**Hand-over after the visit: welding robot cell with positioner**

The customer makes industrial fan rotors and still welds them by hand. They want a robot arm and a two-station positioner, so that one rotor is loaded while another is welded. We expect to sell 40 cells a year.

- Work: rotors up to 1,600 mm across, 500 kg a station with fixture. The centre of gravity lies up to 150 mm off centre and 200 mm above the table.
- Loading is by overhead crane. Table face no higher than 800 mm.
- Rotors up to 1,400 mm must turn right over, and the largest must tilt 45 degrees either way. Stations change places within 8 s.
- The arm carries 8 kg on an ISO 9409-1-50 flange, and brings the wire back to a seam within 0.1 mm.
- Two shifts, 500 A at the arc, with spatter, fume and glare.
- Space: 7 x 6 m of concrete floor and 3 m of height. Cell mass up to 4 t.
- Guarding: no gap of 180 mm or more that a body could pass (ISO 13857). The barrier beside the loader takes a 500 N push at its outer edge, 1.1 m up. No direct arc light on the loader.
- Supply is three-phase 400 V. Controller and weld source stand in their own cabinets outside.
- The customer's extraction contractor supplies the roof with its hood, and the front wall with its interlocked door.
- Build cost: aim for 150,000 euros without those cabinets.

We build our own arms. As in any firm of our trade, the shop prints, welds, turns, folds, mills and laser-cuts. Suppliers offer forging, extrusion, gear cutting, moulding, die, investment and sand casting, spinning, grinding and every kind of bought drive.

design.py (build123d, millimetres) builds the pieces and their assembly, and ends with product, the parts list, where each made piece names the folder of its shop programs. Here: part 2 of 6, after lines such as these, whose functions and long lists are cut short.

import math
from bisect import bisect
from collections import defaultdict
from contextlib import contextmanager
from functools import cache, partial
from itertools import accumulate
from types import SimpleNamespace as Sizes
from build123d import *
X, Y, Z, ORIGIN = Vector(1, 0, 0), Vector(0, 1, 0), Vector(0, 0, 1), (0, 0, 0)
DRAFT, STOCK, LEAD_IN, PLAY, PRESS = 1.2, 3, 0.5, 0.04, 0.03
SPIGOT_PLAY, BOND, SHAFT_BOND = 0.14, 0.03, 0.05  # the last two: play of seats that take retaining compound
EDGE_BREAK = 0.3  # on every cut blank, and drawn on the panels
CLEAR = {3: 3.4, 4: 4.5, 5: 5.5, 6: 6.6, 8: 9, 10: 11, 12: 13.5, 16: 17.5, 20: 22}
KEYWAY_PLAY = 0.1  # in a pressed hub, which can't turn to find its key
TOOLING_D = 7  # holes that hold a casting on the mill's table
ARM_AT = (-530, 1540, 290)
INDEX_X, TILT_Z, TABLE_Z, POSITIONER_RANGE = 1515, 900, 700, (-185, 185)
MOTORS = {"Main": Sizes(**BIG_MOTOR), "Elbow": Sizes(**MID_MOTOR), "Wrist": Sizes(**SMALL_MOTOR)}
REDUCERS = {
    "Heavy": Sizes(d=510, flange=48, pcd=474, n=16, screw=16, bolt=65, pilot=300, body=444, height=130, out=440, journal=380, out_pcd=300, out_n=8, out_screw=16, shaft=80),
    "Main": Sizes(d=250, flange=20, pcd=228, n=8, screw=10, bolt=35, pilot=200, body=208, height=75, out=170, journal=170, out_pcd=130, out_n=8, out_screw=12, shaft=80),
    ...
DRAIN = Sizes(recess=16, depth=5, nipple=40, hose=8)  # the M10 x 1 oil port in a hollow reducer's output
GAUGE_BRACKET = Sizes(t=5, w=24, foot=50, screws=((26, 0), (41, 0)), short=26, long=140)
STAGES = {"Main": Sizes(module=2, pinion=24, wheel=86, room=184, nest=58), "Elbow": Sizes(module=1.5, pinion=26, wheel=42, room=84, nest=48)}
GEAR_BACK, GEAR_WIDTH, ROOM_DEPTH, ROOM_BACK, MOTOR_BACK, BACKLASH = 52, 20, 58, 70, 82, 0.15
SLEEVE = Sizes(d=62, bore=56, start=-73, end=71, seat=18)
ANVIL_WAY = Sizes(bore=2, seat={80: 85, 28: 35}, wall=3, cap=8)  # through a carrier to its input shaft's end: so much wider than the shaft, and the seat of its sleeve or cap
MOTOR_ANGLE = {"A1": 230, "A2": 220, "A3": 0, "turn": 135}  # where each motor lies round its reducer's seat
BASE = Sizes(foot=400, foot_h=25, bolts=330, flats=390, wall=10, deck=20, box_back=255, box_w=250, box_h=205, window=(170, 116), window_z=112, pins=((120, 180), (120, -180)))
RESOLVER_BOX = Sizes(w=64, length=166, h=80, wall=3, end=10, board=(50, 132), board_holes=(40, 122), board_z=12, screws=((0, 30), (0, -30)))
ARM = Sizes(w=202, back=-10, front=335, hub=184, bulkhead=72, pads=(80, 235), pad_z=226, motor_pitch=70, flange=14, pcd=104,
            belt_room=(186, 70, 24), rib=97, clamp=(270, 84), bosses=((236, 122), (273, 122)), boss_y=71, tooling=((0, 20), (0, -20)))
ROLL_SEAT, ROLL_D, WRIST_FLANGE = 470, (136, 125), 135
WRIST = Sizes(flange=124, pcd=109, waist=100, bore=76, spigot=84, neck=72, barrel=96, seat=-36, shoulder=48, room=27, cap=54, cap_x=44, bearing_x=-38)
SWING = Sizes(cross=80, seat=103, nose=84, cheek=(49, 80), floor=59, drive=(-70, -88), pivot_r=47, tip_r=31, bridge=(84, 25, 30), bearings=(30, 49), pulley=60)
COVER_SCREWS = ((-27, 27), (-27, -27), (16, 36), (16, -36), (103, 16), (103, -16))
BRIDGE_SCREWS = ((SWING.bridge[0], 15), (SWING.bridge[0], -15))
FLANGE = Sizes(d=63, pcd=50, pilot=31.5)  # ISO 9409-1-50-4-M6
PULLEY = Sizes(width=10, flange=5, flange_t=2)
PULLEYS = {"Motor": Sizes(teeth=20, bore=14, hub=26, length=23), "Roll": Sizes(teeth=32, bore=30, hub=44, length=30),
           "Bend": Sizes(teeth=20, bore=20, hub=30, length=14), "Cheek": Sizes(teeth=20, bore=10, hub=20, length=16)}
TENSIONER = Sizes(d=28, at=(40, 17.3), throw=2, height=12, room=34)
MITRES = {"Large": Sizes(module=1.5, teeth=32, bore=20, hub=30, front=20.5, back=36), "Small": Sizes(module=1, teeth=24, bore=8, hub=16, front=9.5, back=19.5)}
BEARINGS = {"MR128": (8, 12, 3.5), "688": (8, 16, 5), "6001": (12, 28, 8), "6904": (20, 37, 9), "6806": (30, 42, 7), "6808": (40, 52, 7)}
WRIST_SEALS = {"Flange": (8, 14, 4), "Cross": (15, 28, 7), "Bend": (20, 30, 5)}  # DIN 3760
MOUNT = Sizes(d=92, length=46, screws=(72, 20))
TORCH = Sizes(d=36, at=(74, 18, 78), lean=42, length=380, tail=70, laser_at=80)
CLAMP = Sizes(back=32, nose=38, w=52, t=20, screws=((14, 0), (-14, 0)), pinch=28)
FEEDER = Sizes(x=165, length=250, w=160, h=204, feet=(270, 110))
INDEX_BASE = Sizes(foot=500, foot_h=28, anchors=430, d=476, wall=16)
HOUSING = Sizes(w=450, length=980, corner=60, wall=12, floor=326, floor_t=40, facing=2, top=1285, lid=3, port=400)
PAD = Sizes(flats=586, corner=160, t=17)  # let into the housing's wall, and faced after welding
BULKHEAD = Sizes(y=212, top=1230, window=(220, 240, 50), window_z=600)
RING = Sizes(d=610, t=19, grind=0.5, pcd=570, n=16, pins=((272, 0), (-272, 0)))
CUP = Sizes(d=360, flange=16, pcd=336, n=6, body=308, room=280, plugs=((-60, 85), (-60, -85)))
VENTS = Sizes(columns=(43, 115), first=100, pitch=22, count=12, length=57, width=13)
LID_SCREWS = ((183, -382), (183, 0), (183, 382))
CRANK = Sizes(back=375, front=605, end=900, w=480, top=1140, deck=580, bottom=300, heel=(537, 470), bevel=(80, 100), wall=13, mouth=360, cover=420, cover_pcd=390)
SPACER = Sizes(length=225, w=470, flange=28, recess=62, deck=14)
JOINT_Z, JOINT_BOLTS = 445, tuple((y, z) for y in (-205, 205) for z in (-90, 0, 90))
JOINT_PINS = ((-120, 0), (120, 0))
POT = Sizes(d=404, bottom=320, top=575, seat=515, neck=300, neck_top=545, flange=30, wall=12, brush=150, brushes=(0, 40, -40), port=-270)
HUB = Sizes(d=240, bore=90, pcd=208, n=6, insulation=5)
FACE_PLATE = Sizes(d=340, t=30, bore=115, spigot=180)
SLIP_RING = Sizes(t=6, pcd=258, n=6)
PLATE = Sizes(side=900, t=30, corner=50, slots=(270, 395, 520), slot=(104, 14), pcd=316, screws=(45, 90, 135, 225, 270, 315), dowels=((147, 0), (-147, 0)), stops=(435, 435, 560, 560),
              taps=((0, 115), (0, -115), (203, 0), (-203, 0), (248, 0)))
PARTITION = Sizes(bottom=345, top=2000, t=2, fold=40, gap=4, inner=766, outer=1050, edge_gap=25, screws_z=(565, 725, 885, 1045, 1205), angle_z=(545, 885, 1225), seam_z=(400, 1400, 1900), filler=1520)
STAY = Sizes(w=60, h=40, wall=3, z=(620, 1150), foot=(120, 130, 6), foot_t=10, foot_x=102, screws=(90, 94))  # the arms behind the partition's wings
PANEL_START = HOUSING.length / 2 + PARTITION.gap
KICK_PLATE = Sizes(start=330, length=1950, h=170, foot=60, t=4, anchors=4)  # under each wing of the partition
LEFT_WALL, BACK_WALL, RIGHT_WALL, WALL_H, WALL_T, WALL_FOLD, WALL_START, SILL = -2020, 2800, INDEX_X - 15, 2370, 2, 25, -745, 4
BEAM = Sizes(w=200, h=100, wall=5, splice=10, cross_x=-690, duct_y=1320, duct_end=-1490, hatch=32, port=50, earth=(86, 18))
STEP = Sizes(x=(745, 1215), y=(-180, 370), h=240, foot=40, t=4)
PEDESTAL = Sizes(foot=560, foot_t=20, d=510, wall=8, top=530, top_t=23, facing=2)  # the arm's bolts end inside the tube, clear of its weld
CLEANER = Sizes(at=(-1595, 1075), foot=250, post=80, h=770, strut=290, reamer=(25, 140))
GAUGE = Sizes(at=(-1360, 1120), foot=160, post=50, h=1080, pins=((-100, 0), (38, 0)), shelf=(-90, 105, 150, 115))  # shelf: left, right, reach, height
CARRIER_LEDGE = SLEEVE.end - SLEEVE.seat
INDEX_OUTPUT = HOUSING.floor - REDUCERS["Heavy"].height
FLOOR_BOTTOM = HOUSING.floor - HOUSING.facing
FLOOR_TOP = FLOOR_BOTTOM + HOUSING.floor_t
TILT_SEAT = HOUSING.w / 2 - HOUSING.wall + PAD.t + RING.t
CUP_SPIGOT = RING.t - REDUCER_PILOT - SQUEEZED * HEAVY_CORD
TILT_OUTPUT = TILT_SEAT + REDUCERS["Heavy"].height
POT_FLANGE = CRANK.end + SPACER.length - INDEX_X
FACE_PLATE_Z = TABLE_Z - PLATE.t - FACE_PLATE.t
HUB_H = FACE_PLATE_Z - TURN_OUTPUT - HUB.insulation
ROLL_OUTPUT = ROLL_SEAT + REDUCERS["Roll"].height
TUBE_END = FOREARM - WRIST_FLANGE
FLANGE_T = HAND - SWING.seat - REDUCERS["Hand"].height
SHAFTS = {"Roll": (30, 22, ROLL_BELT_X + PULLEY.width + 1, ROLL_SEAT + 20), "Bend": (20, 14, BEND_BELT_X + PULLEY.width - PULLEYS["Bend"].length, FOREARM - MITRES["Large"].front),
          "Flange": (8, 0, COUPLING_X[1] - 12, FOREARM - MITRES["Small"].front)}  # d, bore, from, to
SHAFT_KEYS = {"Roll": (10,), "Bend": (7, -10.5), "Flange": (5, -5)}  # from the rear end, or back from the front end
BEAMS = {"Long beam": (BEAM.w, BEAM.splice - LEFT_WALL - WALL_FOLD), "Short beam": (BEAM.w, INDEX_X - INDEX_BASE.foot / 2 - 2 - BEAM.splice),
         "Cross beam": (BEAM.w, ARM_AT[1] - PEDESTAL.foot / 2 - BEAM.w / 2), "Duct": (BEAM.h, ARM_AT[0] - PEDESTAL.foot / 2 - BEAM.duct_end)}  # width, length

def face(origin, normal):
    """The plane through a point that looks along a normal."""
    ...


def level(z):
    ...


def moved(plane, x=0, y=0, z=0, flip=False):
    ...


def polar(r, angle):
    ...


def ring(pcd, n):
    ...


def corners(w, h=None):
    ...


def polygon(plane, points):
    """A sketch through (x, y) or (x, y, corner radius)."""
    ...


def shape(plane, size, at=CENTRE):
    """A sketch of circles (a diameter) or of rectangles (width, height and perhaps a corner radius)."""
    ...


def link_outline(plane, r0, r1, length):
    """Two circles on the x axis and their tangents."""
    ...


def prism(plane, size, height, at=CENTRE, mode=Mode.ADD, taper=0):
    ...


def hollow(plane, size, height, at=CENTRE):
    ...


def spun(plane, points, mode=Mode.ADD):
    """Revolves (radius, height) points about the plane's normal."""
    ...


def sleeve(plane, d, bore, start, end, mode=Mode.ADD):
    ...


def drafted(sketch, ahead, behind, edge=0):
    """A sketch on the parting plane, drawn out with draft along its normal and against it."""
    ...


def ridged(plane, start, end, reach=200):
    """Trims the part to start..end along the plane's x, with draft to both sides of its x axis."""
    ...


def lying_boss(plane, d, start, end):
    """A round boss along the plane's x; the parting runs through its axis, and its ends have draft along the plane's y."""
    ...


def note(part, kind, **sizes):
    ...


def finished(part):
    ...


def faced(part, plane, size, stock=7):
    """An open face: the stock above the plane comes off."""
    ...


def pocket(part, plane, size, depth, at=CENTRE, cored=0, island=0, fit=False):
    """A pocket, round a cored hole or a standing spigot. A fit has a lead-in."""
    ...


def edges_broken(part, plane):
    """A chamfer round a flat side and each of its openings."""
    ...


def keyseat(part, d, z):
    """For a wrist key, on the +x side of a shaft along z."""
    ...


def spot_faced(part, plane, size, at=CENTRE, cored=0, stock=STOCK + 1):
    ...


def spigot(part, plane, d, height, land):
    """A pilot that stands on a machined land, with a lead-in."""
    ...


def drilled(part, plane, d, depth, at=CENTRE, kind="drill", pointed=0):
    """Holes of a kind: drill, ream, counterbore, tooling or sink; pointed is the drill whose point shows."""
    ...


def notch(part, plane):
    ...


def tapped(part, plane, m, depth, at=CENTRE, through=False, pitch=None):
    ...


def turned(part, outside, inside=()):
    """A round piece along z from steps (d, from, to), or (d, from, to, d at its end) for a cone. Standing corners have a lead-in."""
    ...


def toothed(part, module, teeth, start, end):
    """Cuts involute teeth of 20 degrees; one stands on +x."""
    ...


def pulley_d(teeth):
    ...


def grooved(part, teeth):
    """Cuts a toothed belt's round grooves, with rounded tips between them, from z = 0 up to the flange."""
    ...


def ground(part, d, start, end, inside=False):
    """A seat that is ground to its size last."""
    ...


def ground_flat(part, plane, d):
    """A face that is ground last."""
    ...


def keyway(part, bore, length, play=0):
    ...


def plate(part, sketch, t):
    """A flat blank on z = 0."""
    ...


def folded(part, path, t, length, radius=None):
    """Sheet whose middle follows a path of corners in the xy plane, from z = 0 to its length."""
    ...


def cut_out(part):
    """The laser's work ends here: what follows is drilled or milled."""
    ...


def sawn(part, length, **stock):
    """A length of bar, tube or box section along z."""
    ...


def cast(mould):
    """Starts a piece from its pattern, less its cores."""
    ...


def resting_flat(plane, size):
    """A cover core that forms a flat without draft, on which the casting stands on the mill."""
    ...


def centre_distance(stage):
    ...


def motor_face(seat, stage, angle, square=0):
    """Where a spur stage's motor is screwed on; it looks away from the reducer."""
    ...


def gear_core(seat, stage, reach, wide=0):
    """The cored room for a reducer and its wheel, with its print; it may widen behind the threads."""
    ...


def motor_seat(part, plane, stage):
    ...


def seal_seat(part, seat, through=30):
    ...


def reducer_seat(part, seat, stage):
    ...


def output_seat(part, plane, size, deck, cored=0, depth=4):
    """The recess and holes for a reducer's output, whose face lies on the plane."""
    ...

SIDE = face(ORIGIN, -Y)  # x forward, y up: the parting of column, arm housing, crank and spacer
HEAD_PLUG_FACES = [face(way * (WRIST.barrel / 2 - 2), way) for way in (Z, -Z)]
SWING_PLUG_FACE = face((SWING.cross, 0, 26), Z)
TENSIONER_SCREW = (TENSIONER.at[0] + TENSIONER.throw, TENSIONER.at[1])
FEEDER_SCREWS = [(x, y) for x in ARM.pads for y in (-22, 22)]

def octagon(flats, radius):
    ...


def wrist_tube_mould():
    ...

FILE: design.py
@cache
def make_wrist_tube():
    with BuildPart() as p:
        cast(wrist_tube_mould())
        faced(p, face((ROLL_SEAT + 2, 0, 0), -X), ROLL_D[1] + 6)
        pocket(p, face((ROLL_SEAT + 2, 0, 0), -X), REDUCERS["Roll"].d + 3, 14, cored=100)
        spot_faced(p, face((ROLL_OUTPUT - 3, 0, 0), -X), REDUCERS["Roll"].body + 4, cored=26, stock=7)
        spigot(p, face((TUBE_END, 0, 0), X), WRIST.spigot - SPIGOT_PLAY, 4, WRIST.flange + 8)
        spot_faced(p, face((ROLL_OUTPUT + 12, 0, 0), X), 62, cored=26)
        output_seat(p, face((ROLL_OUTPUT, 0, 0), -X), "Roll", 12, cored=26, depth=3)
        pocket(p, face((ROLL_OUTPUT, 0, 0), -X), BEARINGS["6904"][1] + BOND, BEARINGS["6904"][2], cored=26, fit=True)
        notch(p, face((ROLL_SEAT + 24, 0, ROLL_D[1] / 2), Z))
        tapped(p, face((TUBE_END, 0, 0), X).rotated((45, 0, 0)), 6, 12, ring(WRIST.pcd, 4))
    return finished(p)


@cache
def wrist_head_mould():
    w, back = WRIST, -WRIST_FLANGE
    with BuildPart() as pattern:
        spun(face(ORIGIN, X), [(0, back - 6), (w.flange / 2, back - 6), (w.flange / 2, back + 12, 8), (w.neck / 2, back + 50, 25), (w.neck / 2 - 1, -10), (0, -10)])
        ridged(Plane.XZ, back - 4, 0)
        lying_boss(Plane.XZ, 62, 20, w.barrel / 2 + 3)
        lying_boss(Plane.YZ, w.barrel, w.seat - 3, w.shoulder + 3)
        lying_boss(Plane.YZ, 46, 0, SWING.floor + 2)
    with BuildPart() as core:
        spun(face(ORIGIN, X), [(0, back - 40), (37, back - 40), (37, back + 12), (12.5, back + 55), (12.5, -15), (0, -15)])
        prism(face((0, w.room, 0), -Y), 66, 100)
    return pattern.part, core.part


@cache
def make_wrist_head():
    w, unit, back = WRIST, REDUCERS["Wrist"], face((-WRIST_FLANGE, 0, 0), -X)
    seat, front, trunnion = face((0, w.seat, 0), -Y), face((w.cap_x, 0, 0), X), face((0, SWING.floor - 1, 0), Y)
    with BuildPart() as p:
        cast(wrist_head_mould())
        faced(p, back, w.flange + 6)
        pocket(p, back, w.spigot, 5, cored=74, fit=True)
        drilled(p, back.rotated((45, 0, 0)), CLEAR[6], 10, ring(w.pcd, 4))
        spot_faced(p, seat, w.barrel + 4, cored=66, stock=6)
        pocket(p, seat, unit.pilot, w.room - w.seat, cored=66, fit=True)
        tapped(p, seat, unit.screw, 11.5, ring(unit.pcd, unit.n))
        spigot(p, face((0, w.shoulder, 0), Y), BEARINGS["6808"][0] + 0.01, SWING.floor - 1 - w.shoulder, w.barrel + 6)
        cartridge_bore(p, trunnion, w.room - 1)
        spot_faced(p, front, 64, stock=9)
        pocket(p, front, w.cap, 30, fit=True)
        pocket(p, moved(front, z=-w.cap_x - 28), BEARINGS["6904"][1] + BOND, BEARINGS["6904"][2] - w.bearing_x - 28, cored=26)
        pocket(p, face((w.bearing_x - BEARINGS["6904"][2], 0, 0), X), WRIST_SEALS["Bend"][1], WRIST_SEALS["Bend"][2] + 1, cored=25)
        for port in HEAD_PLUG_FACES:
            spot_faced(p, port, 18)
            tapped(p, port, 10, 11, through=True, pitch=1)
        notch(p, face((0, 36, w.barrel / 2), Z))
        for way in (Y, -Y, Z, -Z):
            pocket(p, face(Vector(27 - WRIST_FLANGE, 0, 0) + way * 63, way), (34, 20, 4.5), 15)
    return finished(p)


def cartridge_bore(part, mouth, floor):
    """Seats a cross shaft's two bearings, and lets its mitre gear through."""
    depth = mouth.origin.Y - SWING.bearings[0]
    pocket(part, mouth, BEARINGS["6001"][1] + BOND, depth, fit=True)
    pocket(part, moved(mouth, z=-depth), 26.4, SWING.bearings[0] - floor)


@cache
def swing_mould():
    s = SWING
    with BuildPart() as pattern:
        extrude(link_outline(face((0, s.cheek[0] - 2, 0), Y), s.pivot_r, s.tip_r + 1, s.cross + 2), 40)
        ridged(Plane.YZ, s.cheek[0], s.cheek[1] + 10)
        with BuildSketch(face((s.bridge[0], s.cheek[0] + 5, 0), -Y)):
            Ellipse(*s.bridge[1:])
        extrude(amount=s.cheek[0] - s.drive[0] + 10)
        ridged(Plane.YZ, s.drive[0] - STOCK, s.cheek[1] + STOCK)
        spun(face(ORIGIN, X), [(0, 64), (16, 66), (s.nose / 2, 89, 8), (s.nose / 2, s.seat + 7), (0, s.seat + 10)])
    return pattern.part, []


@cache
def make_swing_frame():
    s, unit = SWING, REDUCERS["Hand"]
    outside, floor, nose, bridge = face((0, s.cheek[1], 0), Y), face((0, s.floor, 0), Y), face((s.seat, 0, 0), X), face((0, s.drive[0], 0), -Y)
    with BuildPart() as p:
        add(swing_mould()[0])
        faced(p, moved(outside, 34), (170, 100))
        pocket(p, outside, (s.cross + 46, 46, 23), s.cheek[1] - s.floor, [(s.cross / 2, 0)])
        pocket(p, outside, 58, s.cheek[1] - s.floor)
        pocket(p, outside, TENSIONER.room, s.cheek[1] - s.floor, [TENSIONER_SCREW])
        tapped(p, floor, 5, s.floor - s.cheek[0], [TENSIONER_SCREW], through=True)
        pocket(p, floor, BEARINGS["6808"][1] + BOND, 8, fit=True)
        pocket(p, moved(floor, z=-8), 49, 3)
        cartridge_bore(p, moved(floor, s.cross), -15)
        tapped(p, outside, 4, 10, COVER_SCREWS)
        spot_faced(p, nose, s.nose + 4, stock=11)
        pocket(p, nose, unit.pilot, 6, fit=True)
        pocket(p, moved(nose, z=-6), 30, s.seat - s.cross - 6)
        tapped(p, nose, unit.screw, 11.5, ring(unit.pcd, unit.n))
        spot_faced(p, SWING_PLUG_FACE, 12, stock=14)
        tapped(p, SWING_PLUG_FACE, 10, 15, through=True, pitch=1)
        notch(p, Plane(Rot(30, 0, 0) * face((s.seat - 6, 0, s.nose / 2), Z).location))
        faced(p, moved(bridge, s.bridge[0]), 66)
        tapped(p, bridge, 8, 16, BRIDGE_SCREWS)
        drilled(p, bridge, 6, 10, [(s.bridge[0], 0)], "ream")
    return finished(p)


@cache
def drive_cheek_mould():
    s, parting = SWING, face((0, SWING.drive[0] + STOCK, 0), -Y)
    with BuildPart() as pattern:
        extrude(link_outline(parting, 54, s.tip_r + 1, s.cross + 2), s.drive[0] - s.drive[1] + STOCK, taper=3)
        fillet(pattern.edges().group_by(Axis.Y)[0], 7)
        spun(moved(parting, flip=True), [(47.5, -1), (53.5, -1), (52.5, 27), (48.5, 27)])
    return pattern.part, []


@cache
def make_drive_cheek():
    s, unit = SWING, REDUCERS["Wrist"]
    inside, outside, t = face((0, s.drive[0], 0), Y), face((0, s.drive[1], 0), -Y), s.drive[0] - s.drive[1]
    with BuildPart() as p:
        add(drive_cheek_mould()[0])
        spot_faced(p, moved(inside, z=-1), 90, stock=5)
        spot_faced(p, inside, (64, 84, 11), [(s.bridge[0] + 4, 0)])
        output_seat(p, face((0, WRIST.seat - unit.height, 0), Y), "Wrist", t - 4, depth=3)
        drilled(p, inside, CLEAR[8], t, BRIDGE_SCREWS)
        drilled(p, inside, 6, 8, [(s.bridge[0], 0)], "ream")
        drilled(p, outside, 10, 6, ring(unit.out_pcd, unit.out_n), "counterbore")
        drilled(p, outside, 15, 9, BRIDGE_SCREWS, "counterbore")
        notch(p, face((0, s.drive[0] - 7, 54), Z))
    return finished(p)


@cache
def make_belt_cover():
    with BuildPart() as p:
        extrude(link_outline(Plane.XY, SWING.pivot_r, SWING.tip_r + 1, SWING.cross + 2), 10)
        fillet(p.edges().group_by(Axis.Z)[-1], 6)
        spun(level(9), [(0, 0), (29, 0), (26, 7, 3), (0, 8)])
        hollow(Plane.XY, (SWING.cross + 44, 44, 22), 7, [(SWING.cross / 2, 0)])
        hollow(Plane.XY, CLEAR[4], 10, COVER_SCREWS)
        hollow(level(5), 8, 6, COVER_SCREWS)
    return finished(p)


@cache
def make_tool_flange():
    unit, top = REDUCERS["Hand"], level(FLANGE_T)
    with BuildPart() as p:
        turned(p, [(FLANGE.d, -3, FLANGE_T)], [(unit.out, -3, 0), (12, 0, 5), (FLANGE.pilot, 5, FLANGE_T)])
        drilled(p, level(5), CLEAR[4], 5, ring(unit.out_pcd, unit.out_n))
        tapped(p, top, 6, FLANGE_T + 3, ring(FLANGE.pcd, 4), through=True)
        drilled(p, top, 6, 7, [(FLANGE.pcd / 2, 0)], "ream")
        notch(p, face((0, FLANGE.d / 2, FLANGE_T / 2), Y))
    return finished(p)


def shaft_keys(name):
    _, _, start, end = SHAFTS[name]
    return [z % (end - start) for z in SHAFT_KEYS[name]]


@cache
def make_long_shaft(name):
    """One of three ground shafts, each inside the last, and each on ball bearings of its own."""
    d, bore, start, end = SHAFTS[name]
    seat = (ARM.bulkhead + 8 if name == "Roll" else end) - start
    with BuildPart() as p:
        sawn(p, end - start, d=d, **(dict(type="tube", wall=(d - bore) / 2) if bore else dict(type="round")))
        if name == "Bend":
            _, race, width = BEARINGS["688"]
            drilled(p, level(end - start), race + BOND, width, kind="ream", pointed=race - 0.5)
        sleeve(Plane.XY, d + 1, d - SHAFT_BOND, 0, seat, Mode.SUBTRACT)
        ground(p, d - SHAFT_BOND, 0, seat)
        for z in shaft_keys(name):
            keyseat(p, d, z)
    return finished(p)


def mitre_key(size):
    return (MITRES[size].front + MITRES[size].back) / 2


CHEEK_RUN = SWING.pulley + 1
CHEEK_KEY = CHEEK_RUN + PULLEYS["Cheek"].length / 2


@cache
def make_cross_shaft():
    gear, wheel, (first, second), (seat, _, width) = MITRES["Small"], PULLEYS["Cheek"], SWING.bearings, BEARINGS["6001"]
    with BuildPart() as p:
        turned(p, [(gear.bore - BOND, gear.front, gear.back), (seat + 0.01, gear.back, first + width), (WRIST_SEALS["Cross"][0], first + width, second),
                   (seat + 0.01, second, SWING.pulley), (wheel.bore - BOND, SWING.pulley, CHEEK_RUN + wheel.length)])
        ground(p, seat + 0.01, gear.back, first + width)
        ground(p, WRIST_SEALS["Cross"][0], first + width, second)
        ground(p, seat + 0.01, second, SWING.pulley)
        keyseat(p, gear.bore, mitre_key("Small"))
        keyseat(p, wheel.bore, CHEEK_KEY)
    return finished(p)


@cache
def make_input_shaft(size, mitre, seat):
    """Carries a mitre gear, and is pressed into a wave generator."""
    gear = MITRES[mitre]
    with BuildPart() as p:
        turned(p, [(gear.bore - BOND, gear.front, gear.back), (REDUCERS[size].shaft, gear.back, seat + 20)])
        ground(p, REDUCERS[size].shaft, gear.back, seat + 20)
        keyseat(p, gear.bore, mitre_key(mitre))
    return finished(p)


@cache
def make_pulley(name):
    """Keyed, with one flange."""
    w, d, hub = PULLEYS[name], pulley_d(PULLEYS[name].teeth), PULLEY.width + PULLEY.flange_t
    bore = [(BEARINGS["6904"][1] + BOND, 0, PULLEY.width), (w.bore, PULLEY.width, w.length)] if name == "Roll" else [(w.bore, 0, w.length)]
    with BuildPart() as p:
        turned(p, [(d + 1, 0, PULLEY.width), (d + PULLEY.flange, PULLEY.width, hub), (w.hub, hub, w.length)], bore)
        grooved(p, w.teeth)
        keyway(p, w.bore, w.length)
    return finished(p)


@cache
def make_gauge_bracket(reach):
    """Holds a mastering cartridge over its notch; it is set and sealed at the works."""
    g = GAUGE_BRACKET
    with BuildPart() as p:
        folded(p, [(g.foot, g.t / 2), (g.t / 2, g.t / 2), (g.t / 2, reach + 10)], g.t, g.w)
        hollow(SIDE, CLEAR[6], -g.t, [(x, g.w / 2) for x, _ in g.screws])
        cut_out(p)
        tapped(p, face((g.t, reach, g.w / 2), X), 10, g.t, through=True, pitch=1)
    return finished(p)


@cache
def make_gear(stage, which):
    """A keyed, case-hardened spur gear."""
    module, teeth = STAGES[stage].module, getattr(STAGES[stage], which)
    bore = (MOTORS if which == "pinion" else REDUCERS)[stage].shaft
    with BuildPart() as p:
        turned(p, [(module * (teeth + 2), 0, GEAR_WIDTH)], [(bore, 0, GEAR_WIDTH)])
        toothed(p, module, teeth, 0, GEAR_WIDTH)
        keyway(p, bore, GEAR_WIDTH, KEYWAY_PLAY if which == "wheel" else 0)
        ground(p, bore, 0, GEAR_WIDTH, True)
    return finished(p)


@cache
def make_cable_sleeve():
    """Keeps the cables off a hollow reducer's input shaft."""
    s = SLEEVE
    with BuildPart() as p:
        turned(p, [(s.d, s.start, CARRIER_LEDGE), (ANVIL_WAY.seat[REDUCERS["Main"].shaft], CARRIER_LEDGE, s.end)], [(s.bore, s.start, s.end)])
    return finished(p)


BOX_LID_SCREWS = corners(RESOLVER_BOX.w - 16, RESOLVER_BOX.length - RESOLVER_BOX.end)
BOX_PORTS = ((-8, 55), (8, 55))


@cache
def make_resolver_box():
    """Its conductive paint screens the board."""
    b = RESOLVER_BOX
    with BuildPart() as p:
        prism(Plane.XY, (b.w, b.length, 6), b.h)
        hollow(level(4), (b.w - 2 * b.wall, b.length - 2 * b.wall, 3), b.h)
        prism(Plane.XY, (12, b.end - 1), b.h, BOX_LID_SCREWS)
        prism(Plane.XY, 7, b.board_z, corners(*b.board_holes))
        hollow(level(b.board_z), 2.3, -10, corners(*b.board_holes))
        hollow(level(b.h), 2.3, -10, BOX_LID_SCREWS)
        hollow(Plane.XY, CLEAR[6], 4, b.screws)
        hollow(moved(SIDE, z=-b.length / 2), 12, b.length, BOX_PORTS)
    return finished(p)


@cache
def make_resolver_lid():
    with BuildPart() as p:
        plate(p, shape(Plane.XY, (RESOLVER_BOX.w, RESOLVER_BOX.length, 6)), 2)
        hollow(Plane.XY, CLEAR[3], 2, BOX_LID_SCREWS)
    return finished(p)


@cache
def make_resolver_board():
    with BuildPart() as p:
        prism(Plane.XY, RESOLVER_BOX.board, 1.6)
        hollow(Plane.XY, 3.2, 1.6, corners(*RESOLVER_BOX.board_holes))
    return finished(p)


FEEDER_FEET = [(FEEDER.x + x, y) for x, y in corners(*FEEDER.feet)]


@cache
def make_feeder_bracket():
    front, half = FEEDER.x + FEEDER.feet[0] / 2 + 12, FEEDER.w / 2 - 8
    with BuildPart() as p:
        plate(p, polygon(Plane.XY, [(front, -half, 10), (front, half, 10), (10, half, 20), (-40, 22, 20), (-110, 22, 10), (-110, -22, 10), (-40, -22, 20), (10, -half, 20)]), 6)
        hollow(Plane.XY, CLEAR[6], 6, FEEDER_SCREWS + FEEDER_FEET)
        hollow(Plane.XY, (110, 70, 15), 6, [(sum(ARM.pads) / 2, 0)])
    return finished(p)


# In the flange's frame: z leaves the flange, and the torch leans across it
TORCH_FRAME = Plane((TORCH.at[1], TORCH.at[2], TORCH.at[0]), x_dir=Y, z_dir=(-math.sin(math.radians(TORCH.lean)), 0, math.cos(math.radians(TORCH.lean)))).location
CLAMP_BACK = face((-CLAMP.back, 0, CLAMP.t / 2), -X)
HOLDER_FRAME = Plane((-MOUNT.d / 2, 0, MOUNT.length), x_dir=Y, z_dir=X).location
HOLDER_T = 6


@cache
def make_torch_holder():
    t, inward = HOLDER_T, HOLDER_FRAME.inverse()
    corner = TORCH.at[2] - CLAMP.back - t / 2
    with BuildPart() as p:
        folded(p, [(-40, t / 2), (corner, t / 2), (corner, 58)], t, MOUNT.d, 9)
        hollow(Plane(inward * Pos(0, 0, MOUNT.length)), CLEAR[6], t, corners(*MOUNT.screws))
        cut_out(p)
        drilled(p, moved(Plane(inward * TORCH_FRAME * CLAMP_BACK.location), z=t), CLEAR[6], t, CLAMP.screws)
    return finished(p)


@cache
def make_torch_clamp():
    c = CLAMP
    with BuildPart() as p:
        plate(p, shape(Plane.XY, (c.back + c.nose, c.w, 5), [((c.nose - c.back) / 2, 0)]), c.t)
        hollow(Plane.XY, TORCH.d - 4, c.t)
        cut_out(p)
        pocket(p, level(c.t), TORCH.d, c.t + 0.5, cored=TORCH.d - 4, fit=True)
        pocket(p, level(c.t), (32, 6, 3), c.t + 0.5, [(c.pinch, 0)])
        tapped(p, CLAMP_BACK, 6, 12, c.screws)
        drilled(p, face((c.pinch, c.w / 2, c.t / 2), Y), CLEAR[6], c.w / 2 - 3)
        tapped(p, face((c.pinch, -c.w / 2, c.t / 2), -Y), 6, c.w / 2 - 3, through=True)
    return finished(p)


LASER_SCREWS = ((20, -45), (-20, -45))


@cache
def make_laser_bracket():
    with BuildPart() as p:
        plate(p, shape(Plane.XY, (56, 72, 6), [(0, -23)]), HOLDER_T)
        hollow(Plane.XY, CLEAR[6], HOLDER_T, CLAMP.screws + LASER_SCREWS)
    return finished(p)


# ---------------------------------------------------------------- the positioner

INDEX_FACE, TILT_FACE, TURN_FACE = face((0, 0, HOUSING.floor), -Z), face((TILT_SEAT, 0, TILT_Z), X), level(POT.seat)
HEAVY_DECK = 25
JUNCTION_AT, JUNCTION_SCREWS = (0, -330), ((-85, 0), (85, 0))
BRUSH_FACE, BRUSH_SCREWS = face((-POT.brush, 0, POT.top - 2), Z), ((0, 32), (0, -32))
TURN_PLUG_FACE = moved(TURN_FACE, 45, -45, -ROOM_BACK, flip=True)  # drains as drawn, and fills with the table tilted over
INDEX_GAUGE = Plane((0, 284, FLOOR_BOTTOM), x_dir=Y, z_dir=-Z)
TILT_GAUGE = Plane((TILT_OUTPUT + 2, 0, TILT_Z - RING.d / 2 - 13), x_dir=-Z, z_dir=-X)
TURN_GAUGE = Plane((0, HUB.d / 2 + 13, POT.top - 2), x_dir=Y, z_dir=Z)
PLATE_SCREWS = [polar(PLATE.pcd / 2, angle) for angle in PLATE.screws]
FILLER_SCREWS = (-440, -120, 120, 440)
ANGLE_LEG, ANGLE_SCREW = 45, 28
SHELL_SCREWS = {"Front": [(ANGLE_SCREW, z) for z in PARTITION.screws_z], "Rear": [(STAY.foot_x + x, height + z) for height in STAY.z for x, z in corners(*STAY.screws)]}


def on_index_drum(way, z):
    """A plane on the index base's slightly conical wall."""
    lean = 6 / (INDEX_OUTPUT + 4 + STOCK)
    return face(way * (INDEX_BASE.d / 2 + 6 - lean * z) + Z * z, (way + Z * lean).normalized())


INDEX_NOTCH, INDEX_DRAIN = on_index_drum(Y, FLOOR_BOTTOM - GAUGE_BRACKET.long - 1), on_index_drum(-Y, 70)


def gauge_seat(part, seat):
    spot_faced(part, moved(seat, GAUGE_BRACKET.foot / 2), (GAUGE_BRACKET.foot + 14, GAUGE_BRACKET.w + 10, 11))
    tapped(part, seat, 6, 13, GAUGE_BRACKET.screws)


@cache
def index_base_mould():
    b, top = INDEX_BASE, INDEX_OUTPUT + 4 + STOCK
    with BuildPart() as pattern:
        prism(level(-STOCK), (b.foot, b.foot, 40), b.foot_h + STOCK + 2, taper=DRAFT)
        spun(Plane.XY, [(0, 0), (b.d / 2 + 6, 0), (b.d / 2, top, 4), (0, top)])
    with BuildPart() as core:
        deck = INDEX_OUTPUT - HEAVY_DECK - STOCK
        spun(Plane.XY, [(0, -40), (b.d / 2 + 6 - b.wall, -40), (b.d / 2 - b.wall, deck, 10), (35, deck), (35, top + 40), (0, top + 40)])
        prism(face((-150, 0, 65), -X), (130, 60, 20), 140)
    return pattern.part, core.part


@cache
def make_index_base():
    b = INDEX_BASE
    with BuildPart() as p:
        cast(index_base_mould())
        drilled(p, level(b.foot_h + 2), TOOLING_D, b.foot_h + 5, corners(460, 300), "tooling")
        drilled(p, level(INDEX_OUTPUT + 4 + STOCK), TOOLING_D, 36, ring(390, 6), "tooling")
        faced(p, face(ORIGIN, -Z), (b.foot + 4, b.foot + 4), STOCK + 1)
        spot_faced(p, face((0, 0, INDEX_OUTPUT - HEAVY_DECK), -Z), 32, ring(REDUCERS["Heavy"].out_pcd, REDUCERS["Heavy"].out_n))
        faced(p, level(INDEX_OUTPUT + 4), b.d + 6, STOCK + 1)
        output_seat(p, level(INDEX_OUTPUT), "Heavy", HEAVY_DECK, cored=70)
        spot_faced(p, level(b.foot_h), 40, corners(b.anchors))
        drilled(p, level(b.foot_h), CLEAR[20], b.foot_h, corners(b.anchors))
        drilled(p, level(INDEX_OUTPUT), DRAIN.recess, HEAVY_DECK + STOCK, [(REDUCERS["Heavy"].out_pcd / 2, 0)])
        tapped(p, INDEX_NOTCH, 8, 10)
        tapped(p, INDEX_DRAIN, 10, b.wall + 2, through=True, pitch=1)
    return finished(p)


@cache
def make_housing_floor():
    """The index reducer's seat, pilot bore and blind threads are cut after welding; the gear cup lies in a pocket."""
    h, unit, top = HOUSING, REDUCERS["Heavy"], level(HOUSING.floor_t)
    seat, rough = face((0, 0, h.facing), -Z), unit.pilot - 10
    with BuildPart() as p:
        plate(p, shape(Plane.XY, (h.w, h.length, h.corner)), h.floor_t)
        prism(Plane.XY, unit.d + 14, h.floor_t)
        hollow(Plane.XY, rough, h.floor_t)
        cut_out(p)
        drilled(p, top, TOOLING_D, h.floor_t, corners(300, 560), "tooling")
        pocket(p, top, CUP.d + 10, h.floor_t - h.facing - RING.t, cored=rough)
        spot_faced(p, seat, unit.d + 4, cored=rough, stock=h.facing)
        pocket(p, seat, unit.pilot, RING.t + 0.5, cored=rough, fit=True)
        tapped(p, seat, unit.screw, 21, ring(unit.pcd, unit.n))
        tapped(p, level(h.facing + RING.t), 8, RING.t, ring(CUP.pcd, CUP.n), through=True)
        tapped(p, moved(top, *JUNCTION_AT), 6, 12, JUNCTION_SCREWS)
        tapped(p, INDEX_GAUGE.offset(FLOOR_BOTTOM), 6, 13, GAUGE_BRACKET.screws)
    return finished(p)


@cache
def make_housing_shell(side):
    """Half of the housing's wall; z = 0 on the floor plate. The front half takes the partition's angles, the rear half its arms."""
    h = HOUSING
    x, y, front = (h.w - h.wall) / 2, (h.length - h.wall) / 2, face((h.w / 2, 0, TILT_Z - FLOOR_TOP), X)
    with BuildPart() as p:
        folded(p, [(0, -y), (x, -y), (x, y), (0, y)], h.wall, h.top - h.wall - FLOOR_TOP, h.corner - h.wall)
        extrude(polygon(front, octagon(PAD.flats + 0.2, PAD.corner)), -h.wall, mode=Mode.SUBTRACT)
        cut_out(p)
        for way in (Y, -Y):
            for x, z in SHELL_SCREWS[side]:
                tapped(p, face(Vector(x, 0, z - FLOOR_TOP) + way * h.length / 2, way), 8, h.wall, through=True)
    return finished(p)


@cache
def make_tilt_pad():
    """The seat of a tilt ring: faced, tapped and reamed after welding."""
    top = level(PAD.t)
    with BuildPart() as p:
        plate(p, polygon(Plane.XY, octagon(PAD.flats, PAD.corner)), PAD.t + STOCK)
        hollow(Plane.XY, HOUSING.port, PAD.t + STOCK)
        cut_out(p)
        sunk_tooling(p, top, ring(HOUSING.port + 60, 4), PAD.t)
        faced(p, top, (PAD.flats + 1, PAD.flats + 1), STOCK)
        tapped(p, top, 12, PAD.t, ring(RING.pcd, RING.n), through=True)
        drilled(p, top, 12, PAD.t, RING.pins, "ream")
    return finished(p)


@cache
def make_bulkhead():
    """Ties the two tilt pads to each other and to the floor, so that a station's moment doesn't bend the wall."""
    b, height = BULKHEAD, BULKHEAD.top - FLOOR_TOP
    with BuildPart() as p:
        plate(p, shape(Plane.XY, (HOUSING.w - 2 * HOUSING.wall, height), [(0, height / 2)]), HOUSING.wall)
        hollow(Plane.XY, b.window, HOUSING.wall, [(0, b.window_z - FLOOR_TOP)])
    return finished(p)


@cache
def make_housing_rim():
    h = HOUSING
    with BuildPart() as p:
        plate(p, shape(Plane.XY, (h.w - 8, h.length - 8, h.corner - 4)), h.wall)
        hollow(Plane.XY, (h.w - 110, h.length - 140, 30), h.wall)
        cut_out(p)
        tapped(p, level(h.wall), 8, h.wall, [(side * x, y) for x, y in LID_SCREWS for side in (1, -1)], through=True)
    return finished(p)


@cache
def make_vented_lid():
    x, y, v = HOUSING.w / 2 - 8, HOUSING.length / 2 - 20, VENTS
    with BuildPart() as p:
        plate(p, polygon(Plane.XY, [(0.5, -y), (x, -y, 55), (x, y, 55), (0.5, y)]), HOUSING.lid)
        hollow(Plane.XY, (v.length, v.width, v.width / 2), HOUSING.lid, [(u, side * (v.first + k * v.pitch)) for u in v.columns for side in (1, -1) for k in range(v.count)])
        hollow(Plane.XY, CLEAR[8], HOUSING.lid, LID_SCREWS)
    return finished(p)


@cache
def make_tilt_ring():
    """Ground on both faces and in its pilot bore, and dowelled to its pad."""
    unit, t, top = REDUCERS["Heavy"], RING.t + 2 * RING.grind, level(RING.t + RING.grind)
    with BuildPart() as p:
        plate(p, shape(Plane.XY, RING.d), t)
        hollow(Plane.XY, unit.pilot - 0.8, t)
        cut_out(p)
        hollow(Plane.XY, unit.pilot, t)
        ground(p, unit.pilot, 0, t, True)
        for side in (top, face((0, 0, RING.grind), -Z)):
            ground_flat(p, side, RING.d)
        tapped(p, top, unit.screw, RING.t, ring(unit.pcd, unit.n), through=True)
        tapped(p, top, 8, RING.t, ring(CUP.pcd, CUP.n), through=True)
        drilled(p, top, CLEAR[12], RING.t, ring(RING.pcd, RING.n))
        drilled(p, top, 12.03, RING.t + 1, RING.pins, "ream")
        notch(p, face((0, -RING.d / 2, top.origin.Z + TILT_GAUGE.origin.X - GAUGE_BRACKET.long - TILT_SEAT), -Y))
    return finished(p)


@cache
def gear_cup_mould():
    back, parting = -RING.t - CUP.flange - 2, -RING.t + STOCK
    with BuildPart() as pattern:
        spun(Plane.XY, [(0, -ROOM_BACK), (CUP.body / 2 - 2, -ROOM_BACK, 10), (CUP.body / 2, back, 3), (CUP.d / 2 - 1, back, 2), (CUP.d / 2, parting), (CUP.body / 2 + 1, parting),
                        (CUP.body / 2, parting + CUP_SPIGOT), (0, parting + CUP_SPIGOT)])
        prism(face((centre_distance("Main"), 0, parting), -Z), (134, 134, 30), parting + MOTOR_BACK + STOCK, taper=DRAFT)
    with BuildPart() as core:
        spun(Plane.XY, [(0, -ROOM_DEPTH), (CUP.room / 2, -ROOM_DEPTH, 3), (CUP.room / 2 + 3, 30), (0, 30)])
    return pattern.part, core.part


@cache
def make_gear_cup():
    """Closes a heavy reducer's spur stage and carries its motor."""
    pad, back = motor_face(Plane.XY, "Main", 0), face((0, 0, -RING.t - CUP.flange), -Z)
    with BuildPart() as p:
        cast(gear_cup_mould())
        drilled(p, face((0, 0, -ROOM_BACK), -Z), TOOLING_D, ROOM_BACK - ROOM_DEPTH, CUP.plugs, "tooling")
        faced(p, pad, (140, 140))
        motor_seat(p, pad, "Main")
        drilled(p, moved(back, z=5), 15, 5, ring(CUP.pcd, CUP.n), "counterbore")
        drilled(p, back, CLEAR[8], CUP.flange + STOCK, ring(CUP.pcd, CUP.n))
        spigot(p, level(-RING.t), REDUCERS["Heavy"].pilot - 0.2, CUP_SPIGOT, CUP.d + 14)
        seal_seat(p, Plane.XY, 20)
        tapped(p, face((0, 0, -ROOM_BACK), -Z), 10, ROOM_BACK - ROOM_DEPTH, CUP.plugs, through=True, pitch=1)
    return finished(p)


def crank_body(inset, taper, edge):
    """Half of the cranked box, on the -y side, or of the room inside it."""
    c, half = CRANK, CRANK.w / 2 - inset
    back, end, top = c.back + 4 + (28 if inset else 0), c.end + 10 - (45 if inset else 0), c.top + 3 - inset
    with BuildPart() as body:
        extrude(polygon(SIDE, [(back, top), (back, c.heel[1] - inset / 2, 40), (c.heel[0] + inset / 2, c.bottom - 3 + inset, 40), (end, c.bottom - 3 + inset),
                               (end, c.deck + 3 - inset), (c.front - inset, c.deck + 3 - inset, 20 + inset), (c.front - inset, top)]), half, taper=taper)
        (across, down), over = c.bevel, 1.2
        extrude(polygon(Plane.YZ, [(over * across - half, top + (over - 1) * down), (-half - (over - 1) * across, top - over * down), (-half - 50, top + 50)]), c.end, dir=X, mode=Mode.SUBTRACT)
        fillet([e for e in body.edges() if e.center().Y < -1 and e.center().X < end - 8 and (e.bounding_box().max.Y < -1 or e.center().Z > top - 10)], edge)
    return body.part


@cache
def crank_mould():
    c, axis = CRANK, face((0, 0, TILT_Z), X)
    with BuildPart() as pattern:
        add(crank_body(0, DRAFT, 14))
        mirror(about=Plane.XZ)
        lying_boss(level(TILT_Z), 462, c.back - 6, c.back + 34)
        lying_boss(level(TILT_Z), 412, c.back + 10, c.front + 9)
    with BuildPart() as core:
        add(crank_body(c.wall, DRAFT, 6))
        mirror(about=Plane.XZ)
        spun(axis, [(0, c.back - 50), (35, c.back - 50), (35, c.front - 60), (c.mouth / 2, c.front - 60), (c.mouth / 2, c.front + 60), (0, c.front + 60)])
        prism(face((c.end - 60, 0, JOINT_Z), X), 120, 80)
        resting_flat(face((c.end + STOCK, 0, JOINT_Z), X), (c.w + 40, c.deck - c.bottom + 60))
    return pattern.part, core.part


@cache
def make_crank():
    c, unit = CRANK, REDUCERS["Heavy"]
    front, end = face((c.front + 2, 0, TILT_Z), X), face((c.end, 0, JOINT_Z), X)
    with BuildPart() as p:
        cast(crank_mould())
        for x, way in ((c.back + 4, -X), (c.end + STOCK, X)):
            drilled(p, face((x, 0, JOINT_Z + 55), way), TOOLING_D, 45, [(y, 0) for y in (-150, -80, 80, 150)], "tooling")
        drilled(p, face((c.back - 6, 0, TILT_Z), -X), TOOLING_D, 45, ring(200, 4), "tooling")
        faced(p, face((c.back, 0, TILT_Z), -X), 466)
        output_seat(p, face((TILT_OUTPUT, 0, TILT_Z), -X), "Heavy", HEAVY_DECK + 8, cored=70)
        gauge_seat(p, TILT_GAUGE)
        spot_faced(p, face((TILT_OUTPUT + HEAVY_DECK, 0, TILT_Z), X), 32, ring(unit.out_pcd, unit.out_n), stock=8)
        faced(p, front, 416)
        tapped(p, front, 6, 12, ring(c.cover_pcd, 4))
        faced(p, moved(end, y=-5), (c.w + 4, c.deck - c.bottom + 12), STOCK + 1)
        tapped(p, end, 16, 42, JOINT_BOLTS, through=True)
        drilled(p, end, 12, 16, JOINT_PINS, "ream")
        tapped(p, level(c.top + 3), 10, 18, [(c.front - 42, y) for y in (-88, 88)], through=True)
    return finished(p)


@cache
def make_crank_cover():
    with BuildPart() as p:
        plate(p, polygon(Plane.XY, octagon(CRANK.cover, 20)), 3)
        hollow(Plane.XY, CLEAR[6], 3, ring(CRANK.cover_pcd, 4))
    return finished(p)

@cache
def spacer_mould():
    """x = 0 on the crank's end, z = 0 on the middle bolts."""
    s, height = SPACER, CRANK.deck - CRANK.bottom
    x0, x1, x2, x3, low, high = -6, s.flange - 4, s.length - s.flange + 4, s.length + 6, height / 2 - 12, height / 2
    upper = [(x3, low), (x2 + 3, low, 5), (x2, high, 7), (x1, high, 7), (x1 - 3, low, 5), (x0, low)]
    with BuildPart() as pattern:
        drafted(polygon(SIDE, upper + [(x, -z, *r) for x, z, *r in upper[::-1]]), s.w / 2, s.w / 2)
    with BuildPart() as cores:
        room = (s.length - 2 * s.flange, height - 2 * s.deck - 10, 12)
        for way in (Y, -Y):
            prism(face(X * s.length / 2 + way * (s.w / 2 - s.recess), way), room, s.recess + 40)
        extrude(shape(moved(SIDE, s.length / 2), room), s.w / 2 - s.recess - s.deck, both=True)
        prism(face((-50, 0, 0), X), 120, s.length + 100)
    return pattern.part, cores.part


@cache
def make_spacer():
    s = SPACER
    inner, outer = face(ORIGIN, -X), face((s.length, 0, 0), X)
    with BuildPart() as p:
        cast(spacer_mould())
        for end in (inner, outer):
            sunk_tooling(p, end, [(-110, 60), (110, 60), (-110, -60), (110, -60)], s.flange)
            faced(p, end, (s.w + 4, CRANK.deck - CRANK.bottom))
            drilled(p, end, 12, 16, JOINT_PINS, "ream")
        drilled(p, inner, CLEAR[16], s.flange, JOINT_BOLTS)
        tapped(p, outer, 20, s.flange, JOINT_BOLTS, through=True)
    return finished(p)


def sunk_tooling(part, plane, at, depth):
    """Tooling holes whose screws lie under the face that is milled."""
    drilled(part, moved(plane, z=8), TOOLING_D, depth + 8, at, "tooling")
    drilled(part, moved(plane, z=8), 16, 14, at, "sink", 16)


def pot_plan(inset, z):
    """The turn housing from above: a round pot and its neck."""
    with BuildSketch(level(z)) as plan:
        Circle(POT.d / 2 - inset)
        Rectangle(-POT_FLANGE - 15 - max(3 * inset, 0), POT.neck - 2 * inset, align=(Align.MAX, Align.CENTER))
        fillet(plan.vertices().filter_by_position(Axis.X, -POT.d / 2, -50), 80 + inset)
    return plan.sketch


@cache
def turn_housing_mould():
    t, pad = POT, motor_face(TURN_FACE, "Main", MOTOR_ANGLE["turn"], MOTOR_ANGLE["turn"])
    with BuildPart() as pattern:
        extrude(pot_plan(0, t.bottom), t.neck_top - t.bottom, taper=DRAFT)
        extrude(pot_plan(-7, t.bottom), 36, taper=3)
        spun(Plane.XY, [(0, t.neck_top - 20), (t.d / 2 - 14, t.neck_top - 20), (t.d / 2 - 16, t.top, 8), (0, t.top)])
        prism(level(t.bottom), (t.flange + 12, SPACER.w + 4, 8), 252, [(POT_FLANGE + t.flange / 2, 0)], taper=DRAFT)
    with BuildPart() as cores:
        extrude(pot_plan(t.wall - 2, t.bottom - 40), t.neck_top - t.wall - t.bottom + 40, taper=DRAFT)
        spun(TURN_FACE, [(0, -ROOM_BACK), (106, -ROOM_BACK, 8), (106, -36, 6), (142, -30, 8), (142, 40), (0, 40)], Mode.SUBTRACT)
        hollow(moved(pad, 15, 0, STOCK), (166, 136, 14), -30)
        hollow(pad, 84, -70)
        prism(face((POT_FLANGE - 50, 0, JOINT_Z), X), 120, 120)
        gear_core(TURN_FACE, "Main", 100)
        resting_flat(face((t.d / 2 - 2, 0, t.bottom + 50), X), (170, 140))
        prism(face((POT_FLANGE + t.flange, 0, JOINT_Z), X), (90, 290), 30, [(side * (t.neck / 2 + 60), 0) for side in (1, -1)])
    return pattern.part, cores.part


@cache
def make_turn_housing():
    flange, pad = face((POT_FLANGE, 0, JOINT_Z), -X), motor_face(TURN_FACE, "Main", MOTOR_ANGLE["turn"], MOTOR_ANGLE["turn"])
    with BuildPart() as p:
        cast(turn_housing_mould())
        drilled(p, level(POT.top), TOOLING_D, 46, [(165, 0), (-300, 90), (-300, -90)], "tooling")
        sunk_tooling(p, flange, corners(440, 90), POT.flange)
        reducer_seat(p, TURN_FACE, "Main")
        seal_seat(p, TURN_FACE)
        for angle in POT.brushes:
            brush = Plane(Rot(0, 0, angle) * BRUSH_FACE.location)
            spot_faced(p, brush, (44, 90, 11))
            tapped(p, brush, 6, 12, BRUSH_SCREWS)
        gauge_seat(p, TURN_GAUGE)
        drilled(p, level(POT.neck_top), 24, POT.wall + 1, [(POT.port, 0)])
        spot_faced(p, pad, (134, 140, 11))
        motor_seat(p, pad, "Main")
        tapped(p, TURN_PLUG_FACE, 10, ROOM_BACK - ROOM_DEPTH, through=True, pitch=1)
        faced(p, flange, (SPACER.w + 8, 264))
        drilled(p, flange, CLEAR[20], POT.flange, JOINT_BOLTS)
        drilled(p, flange, 12, 16, JOINT_PINS, "ream")
    return finished(p)


@cache
def make_insulating_disc():
    """Keeps the weld current out of the reducer's bearings. It is closed, so that spatter finds no earthed metal to bridge to."""
    unit = REDUCERS["Main"]
    with BuildPart() as p:
        turned(p, [(unit.out + 10, -4, HUB.insulation)])
        pocket(p, face((0, 0, -4), -Z), unit.out, 4, fit=True)
        drilled(p, level(HUB.insulation), CLEAR[12], HUB.insulation, ring(unit.out_pcd, unit.out_n))
    return finished(p)


@cache
def make_table_hub():
    unit, top = REDUCERS["Main"], level(HUB_H)
    with BuildPart() as p:
        turned(p, [(HUB.d, -3, HUB_H), (170 - PLAY, HUB_H, HUB_H + 3)], [(unit.out + 10.2, -3, 0), (HUB.bore, 0, HUB_H + 3)])
        drilled(p, top, TOOLING_D, HUB_H + 3, [(HUB.pcd / 2, 0), (-HUB.pcd / 2, 0)], "tooling")
        drilled(p, level(HUB_H + 3), 28, 23, ring(unit.out_pcd, unit.out_n), "counterbore")
        drilled(p, level(HUB_H - 20), 16, HUB_H - 20, ring(unit.out_pcd, unit.out_n))
        tapped(p, top, 12, 22, ring(HUB.pcd, HUB.n))
        notch(p, face((0, HUB.d / 2, TURN_GAUGE.origin.Z + GAUGE_BRACKET.short + HUB_H - FACE_PLATE_Z), Y))
    return finished(p)


@cache
def make_face_plate():
    """Its inner lip roofs the hub's insulated screws."""
    f, top = FACE_PLATE, level(FACE_PLATE.t)
    with BuildPart() as p:
        turned(p, [(f.d, 0, f.t), (f.spigot - SPIGOT_PLAY, f.t, f.t + 4)], [(170, 0, 3.5), (HUB.bore, 3.5, 8), (f.bore, 8, f.t + 4)])
        drilled(p, top, TOOLING_D, f.t, [(HUB.pcd / 2, 0), (-HUB.pcd / 2, 0)], "tooling")
        drilled(p, top, 20, 13, ring(HUB.pcd, HUB.n), "counterbore")
        drilled(p, level(f.t - 13), CLEAR[12], f.t - 13, ring(HUB.pcd, HUB.n))
        tapped(p, top, 12, 16, PLATE_SCREWS)
        drilled(p, top, 12, 16, PLATE.dowels, "ream")
        tapped(p, face(ORIGIN, -Z), 5, 8, ring(SLIP_RING.pcd, SLIP_RING.n))
    return finished(p)


@cache
def make_slip_ring():
    """Three brushes share the weld current on its underside, at 19 A a square centimetre."""
    with BuildPart() as p:
        plate(p, shape(Plane.XY, FACE_PLATE.d), SLIP_RING.t)
        hollow(Plane.XY, HUB.d + 1, SLIP_RING.t)
        cut_out(p)
        drilled(p, level(SLIP_RING.t), CLEAR[5], SLIP_RING.t, ring(SLIP_RING.pcd, SLIP_RING.n))
    return finished(p)


@cache
def make_fixture_plate():
    a, b, top = PLATE.side / 2, PLATE.side / 2 - PLATE.corner, level(PLATE.t)
    outline = [(a, -b), (a, b), (b, a), (-b, a), (-a, b), (-a, -b), (-b, -a), (b, -a)]
    with BuildPart() as p:
        extrude(polygon(Plane.XY, outline), PLATE.t)
        pocket(p, top, FACE_PLATE.spigot, PLATE.t + 0.5)
        for angle in range(45, 360, 90):
            pocket(p, top.rotated((0, 0, angle)), (*PLATE.slot, PLATE.slot[1] / 2), PLATE.t + 0.5, [(r, 0) for r in PLATE.slots])
        pocket(p, top, 20, 13, PLATE_SCREWS)
        note(p, "outline", plane=top, points=outline, depth=PLATE.t + 0.5)
        for side in (top, face(ORIGIN, -Z)):
            edges_broken(p, side)
        drilled(p, level(PLATE.t - 13), CLEAR[12], PLATE.t - 13, PLATE_SCREWS)
        drilled(p, top, 12.03, PLATE.t + 1, PLATE.dowels, "ream")
        tapped(p, top, 12, PLATE.t, PLATE.taps, through=True)
    return finished(p)


def tray(part, width, height, t, fold, seams):
    """A panel along y with its face on x = 0 and both upright edges folded toward +x, with holes for the seams' bolts."""
    folded(part, [(fold, t / 2), (t / 2, t / 2), (t / 2, width - t / 2), (fold, width - t / 2)], t, height, 1.5 * t)
    if seams:
        hollow(SIDE, CLEAR[6], -width, [(fold - 10, z) for z in seams])


def deburred(part, t, *tips):
    """Breaks a finished tray's cut edges, and those of any further tips, on both sides; it is done with a belt file, as the blank leaves the laser."""
    cut_out(part)
    levels = part.faces().filter_by(Plane.XY).group_by(Axis.Z)
    rim = [*levels[0], *levels[-1], *part.faces().filter_by(Plane.YZ).group_by(Axis.X)[-1], *tips]
    chamfer([edge for cut in rim for edge in cut.edges() if edge.length > 1.1 * t], EDGE_BREAK)


@cache
def make_partition_panel(width):
    q = PARTITION
    with BuildPart() as p:
        tray(p, width, q.top - q.bottom, q.t, q.fold, [z - q.bottom for z in q.seam_z])
        if width == q.inner:
            hollow(Plane.YZ, CLEAR[8], q.t, [(y, z - q.bottom) for y in (ANGLE_SCREW, width - ANGLE_SCREW) for z in q.angle_z])
        deburred(p, q.t)
    return finished(p)


@cache
def make_middle_partition():
    q, foot = PARTITION, PARTITION.filler - 140
    with BuildPart() as p:
        tray(p, 2 * PANEL_START, q.top - foot, q.t, q.fold, [z - foot for z in q.seam_z[1:]])
        hollow(Plane.YZ, CLEAR[8], q.t, [(PANEL_START + y, 120) for y in FILLER_SCREWS])
        deburred(p, q.t)
    return finished(p)


@cache
def make_partition_filler():
    height = PARTITION.filler - HOUSING.top - HOUSING.lid - 1
    with BuildPart() as p:
        plate(p, shape(Plane.XY, (2 * PANEL_START, height, 4), [(0, 20 - height / 2)]), 3)
        hollow(Plane.XY, CLEAR[8], 3, [(y, 0) for y in FILLER_SCREWS])
    return finished(p)


@cache
def make_partition_arm():
    with BuildPart() as p:
        sawn(p, PARTITION.gap + PARTITION.inner + PARTITION.outer - STAY.foot_t, type="box", w=STAY.w, h=STAY.h, wall=STAY.wall, r=2 * STAY.wall)
    return finished(p)


@cache
def make_partition_foot():
    with BuildPart() as p:
        plate(p, shape(Plane.XY, STAY.foot), STAY.foot_t)
        hollow(Plane.XY, CLEAR[8] + 1, STAY.foot_t, corners(*STAY.screws))
    return finished(p)


ANGLE_Z = (PARTITION.screws_z[2] - 380, PARTITION.screws_z[2] + 380)


@cache
def make_partition_angle():
    """Ties a panel to the housing's end wall; either end may be up."""
    t, (low, high) = PARTITION.gap, ANGLE_Z
    with BuildPart() as p:
        folded(p, [(ANGLE_LEG, t / 2), (t / 2, t / 2), (t / 2, ANGLE_LEG + t)], t, high - low)
        hollow(SIDE, CLEAR[8], -t, [(ANGLE_SCREW, z - low) for z in PARTITION.screws_z])
        hollow(Plane.YZ, CLEAR[8], t, [(ANGLE_SCREW + t, z - low) for z in PARTITION.angle_z])
    return finished(p)


# ---------------------------------------------------------------- floor frame, stands and walls

SPLICE_SCREWS = corners(60, 44)
GUSSET_SCREWS = ((-120, -40), (120, -40), (-50, 40), (50, 40), (-50, 110), (50, 110))
CLEANER_SCREWS = corners(110, 120)
BOTTLE_FACE, BOTTLE_SCREWS = face((0, CLEANER.post / 2, 400), Y), ((-18, 0), (18, 0))
SHELF_FACE, SHELF_SCREWS = face((0, GAUGE.post / 2, 1045), Y), ((0, -18), (0, 18))
SPOOL_ARM_SCREWS, SPOOL_FOOT_SCREWS = ((0, -30), (0, 30)), (45, 85)
POCKET = Sizes(w=500, h=290, depth=60, z=1075, tab=30)
SCANNER_SCREWS = ((-30, 0), (30, 0))


BEAM_PORTS = {"Long beam": [face((BEAM.w / 2, 0, BEAM.cross_x + x - LEFT_WALL - WALL_FOLD), X) for x in (40, -40)], "Duct": [face((-BEAM.h / 2, 0, 80), -X)]}


def beam_anchors(name):
    width, length = BEAMS[name]
    count = max(round(length / 500), 2)
    return [((width / 2 - 35) * (width > BEAM.h), length * (k + 0.5) / count) for k in range(count)]


@cache
def make_beam(name):
    """A hollow floor beam that carries cables; it runs along z, and +y is up. The anchors clamp its lower wall, and are reached through capped holes."""
    width, length = BEAMS[name]
    top, near = Plane((0, BEAM.h / 2, 0), x_dir=-X, z_dir=Y), Plane((-width / 2, 0, 0), x_dir=Z, z_dir=-X)
    with BuildPart() as p:
        sawn(p, length, type="box", w=width, h=BEAM.h, wall=BEAM.wall, r=2 * BEAM.wall)
        drilled(p, top, CLEAR[12], BEAM.h, beam_anchors(name))
        drilled(p, top, BEAM.hatch, BEAM.wall, beam_anchors(name))
        for port in BEAM_PORTS.get(name, []):
            drilled(p, port, BEAM.port, BEAM.wall)
        if name == "Long beam":
            tapped(p, near, 5, BEAM.wall, [(length + x, y) for x, y in SPLICE_SCREWS if x < 0] + [BEAM.earth], through=True)
            tapped(p, top, 5, BEAM.wall, [(-width / 2 - y, length - BEAM.splice + BEAM.cross_x + x) for x, y in GUSSET_SCREWS if y < 0], through=True)
        if name == "Short beam":
            tapped(p, near, 5, BEAM.wall, [(x, y) for x, y in SPLICE_SCREWS if x > 0], through=True)
        if name == "Cross beam":
            tapped(p, top, 5, BEAM.wall, [(x, y) for x, y in GUSSET_SCREWS if y > 0], through=True)
    return finished(p)


@cache
def make_splice_plate():
    with BuildPart() as p:
        plate(p, shape(Plane.XY, (100, 76, 5)), 3)
        hollow(Plane.XY, CLEAR[5], 3, SPLICE_SCREWS)
    return finished(p)


@cache
def make_gusset():
    half = [(170, -70, 5), (170, 0, 5), (BEAM.w / 2 - 10, 70, 5), (BEAM.w / 2 - 10, 140, 5)]
    with BuildPart() as p:
        plate(p, polygon(Plane.XY, half + [(-x, y, r) for x, y, r in half[::-1]]), 3)
        hollow(Plane.XY, CLEAR[5], 3, GUSSET_SCREWS)
    return finished(p)


STEP_ANCHORS = [(y, x) for y in (STEP.y[0] - STEP.foot + 16, STEP.y[1] + STEP.foot - 16) for x in (50, STEP.x[1] - STEP.x[0] - 50)]


@cache
def make_step_cover():
    """Covers the cables where they enter the index base."""
    (near, far), t = STEP.y, STEP.t
    with BuildPart() as p:
        folded(p, [(near - STEP.foot, t / 2), (near, t / 2), (near, STEP.h - t / 2), (far, STEP.h - t / 2), (far, t / 2), (far + STEP.foot, t / 2)], t, STEP.x[1] - STEP.x[0])
        hollow(SIDE, CLEAR[12], -t, STEP_ANCHORS)
    return finished(p)


KICK_ANCHORS = [(KICK_PLATE.foot - 22, KICK_PLATE.length * (k + 0.5) / KICK_PLATE.anchors) for k in range(KICK_PLATE.anchors)]


@cache
def make_kick_plate():
    """Leaves less under the partition than the 180 that a body passes (ISO 13857)."""
    k = KICK_PLATE
    with BuildPart() as p:
        folded(p, [(k.foot, k.t / 2), (k.t / 2, k.t / 2), (k.t / 2, k.h)], k.t, k.length)
        hollow(SIDE, CLEAR[12], -k.t, KICK_ANCHORS)
        deburred(p, k.t, p.faces().sort_by(Axis.Y)[-1])
    return finished(p)


@cache
def make_foot_plate(side, t, anchor, post_x=0):
    with BuildPart() as p:
        plate(p, shape(Plane.XY, (side, side, 15)), t)
        hollow(Plane.XY, CLEAR[anchor], t, corners(side - 3.5 * anchor))
        hollow(Plane.XY, 24, t, [(post_x, 0)])  # vents the post
    return finished(p)


@cache
def make_pedestal_tube():
    with BuildPart() as p:
        sawn(p, ARM_AT[2] - PEDESTAL.foot_t - PEDESTAL.top_t, type="tube", d=PEDESTAL.d, wall=PEDESTAL.wall)
    return finished(p)


@cache
def make_pedestal_top():
    """Faced, tapped and reamed after welding."""
    rough = PEDESTAL.top_t + PEDESTAL.facing
    with BuildPart() as p:
        plate(p, shape(Plane.XY, PEDESTAL.top), rough)
        hollow(Plane.XY, 300, rough)
        cut_out(p)
        sunk_tooling(p, level(PEDESTAL.top_t), ring(340, 4), PEDESTAL.top_t)
        faced(p, level(PEDESTAL.top_t), PEDESTAL.top + 2, PEDESTAL.facing)
        tapped(p, level(PEDESTAL.top_t), 20, PEDESTAL.top_t, corners(BASE.bolts), through=True)
        drilled(p, level(PEDESTAL.top_t), 12, 16, BASE.pins, "ream")
    return finished(p)
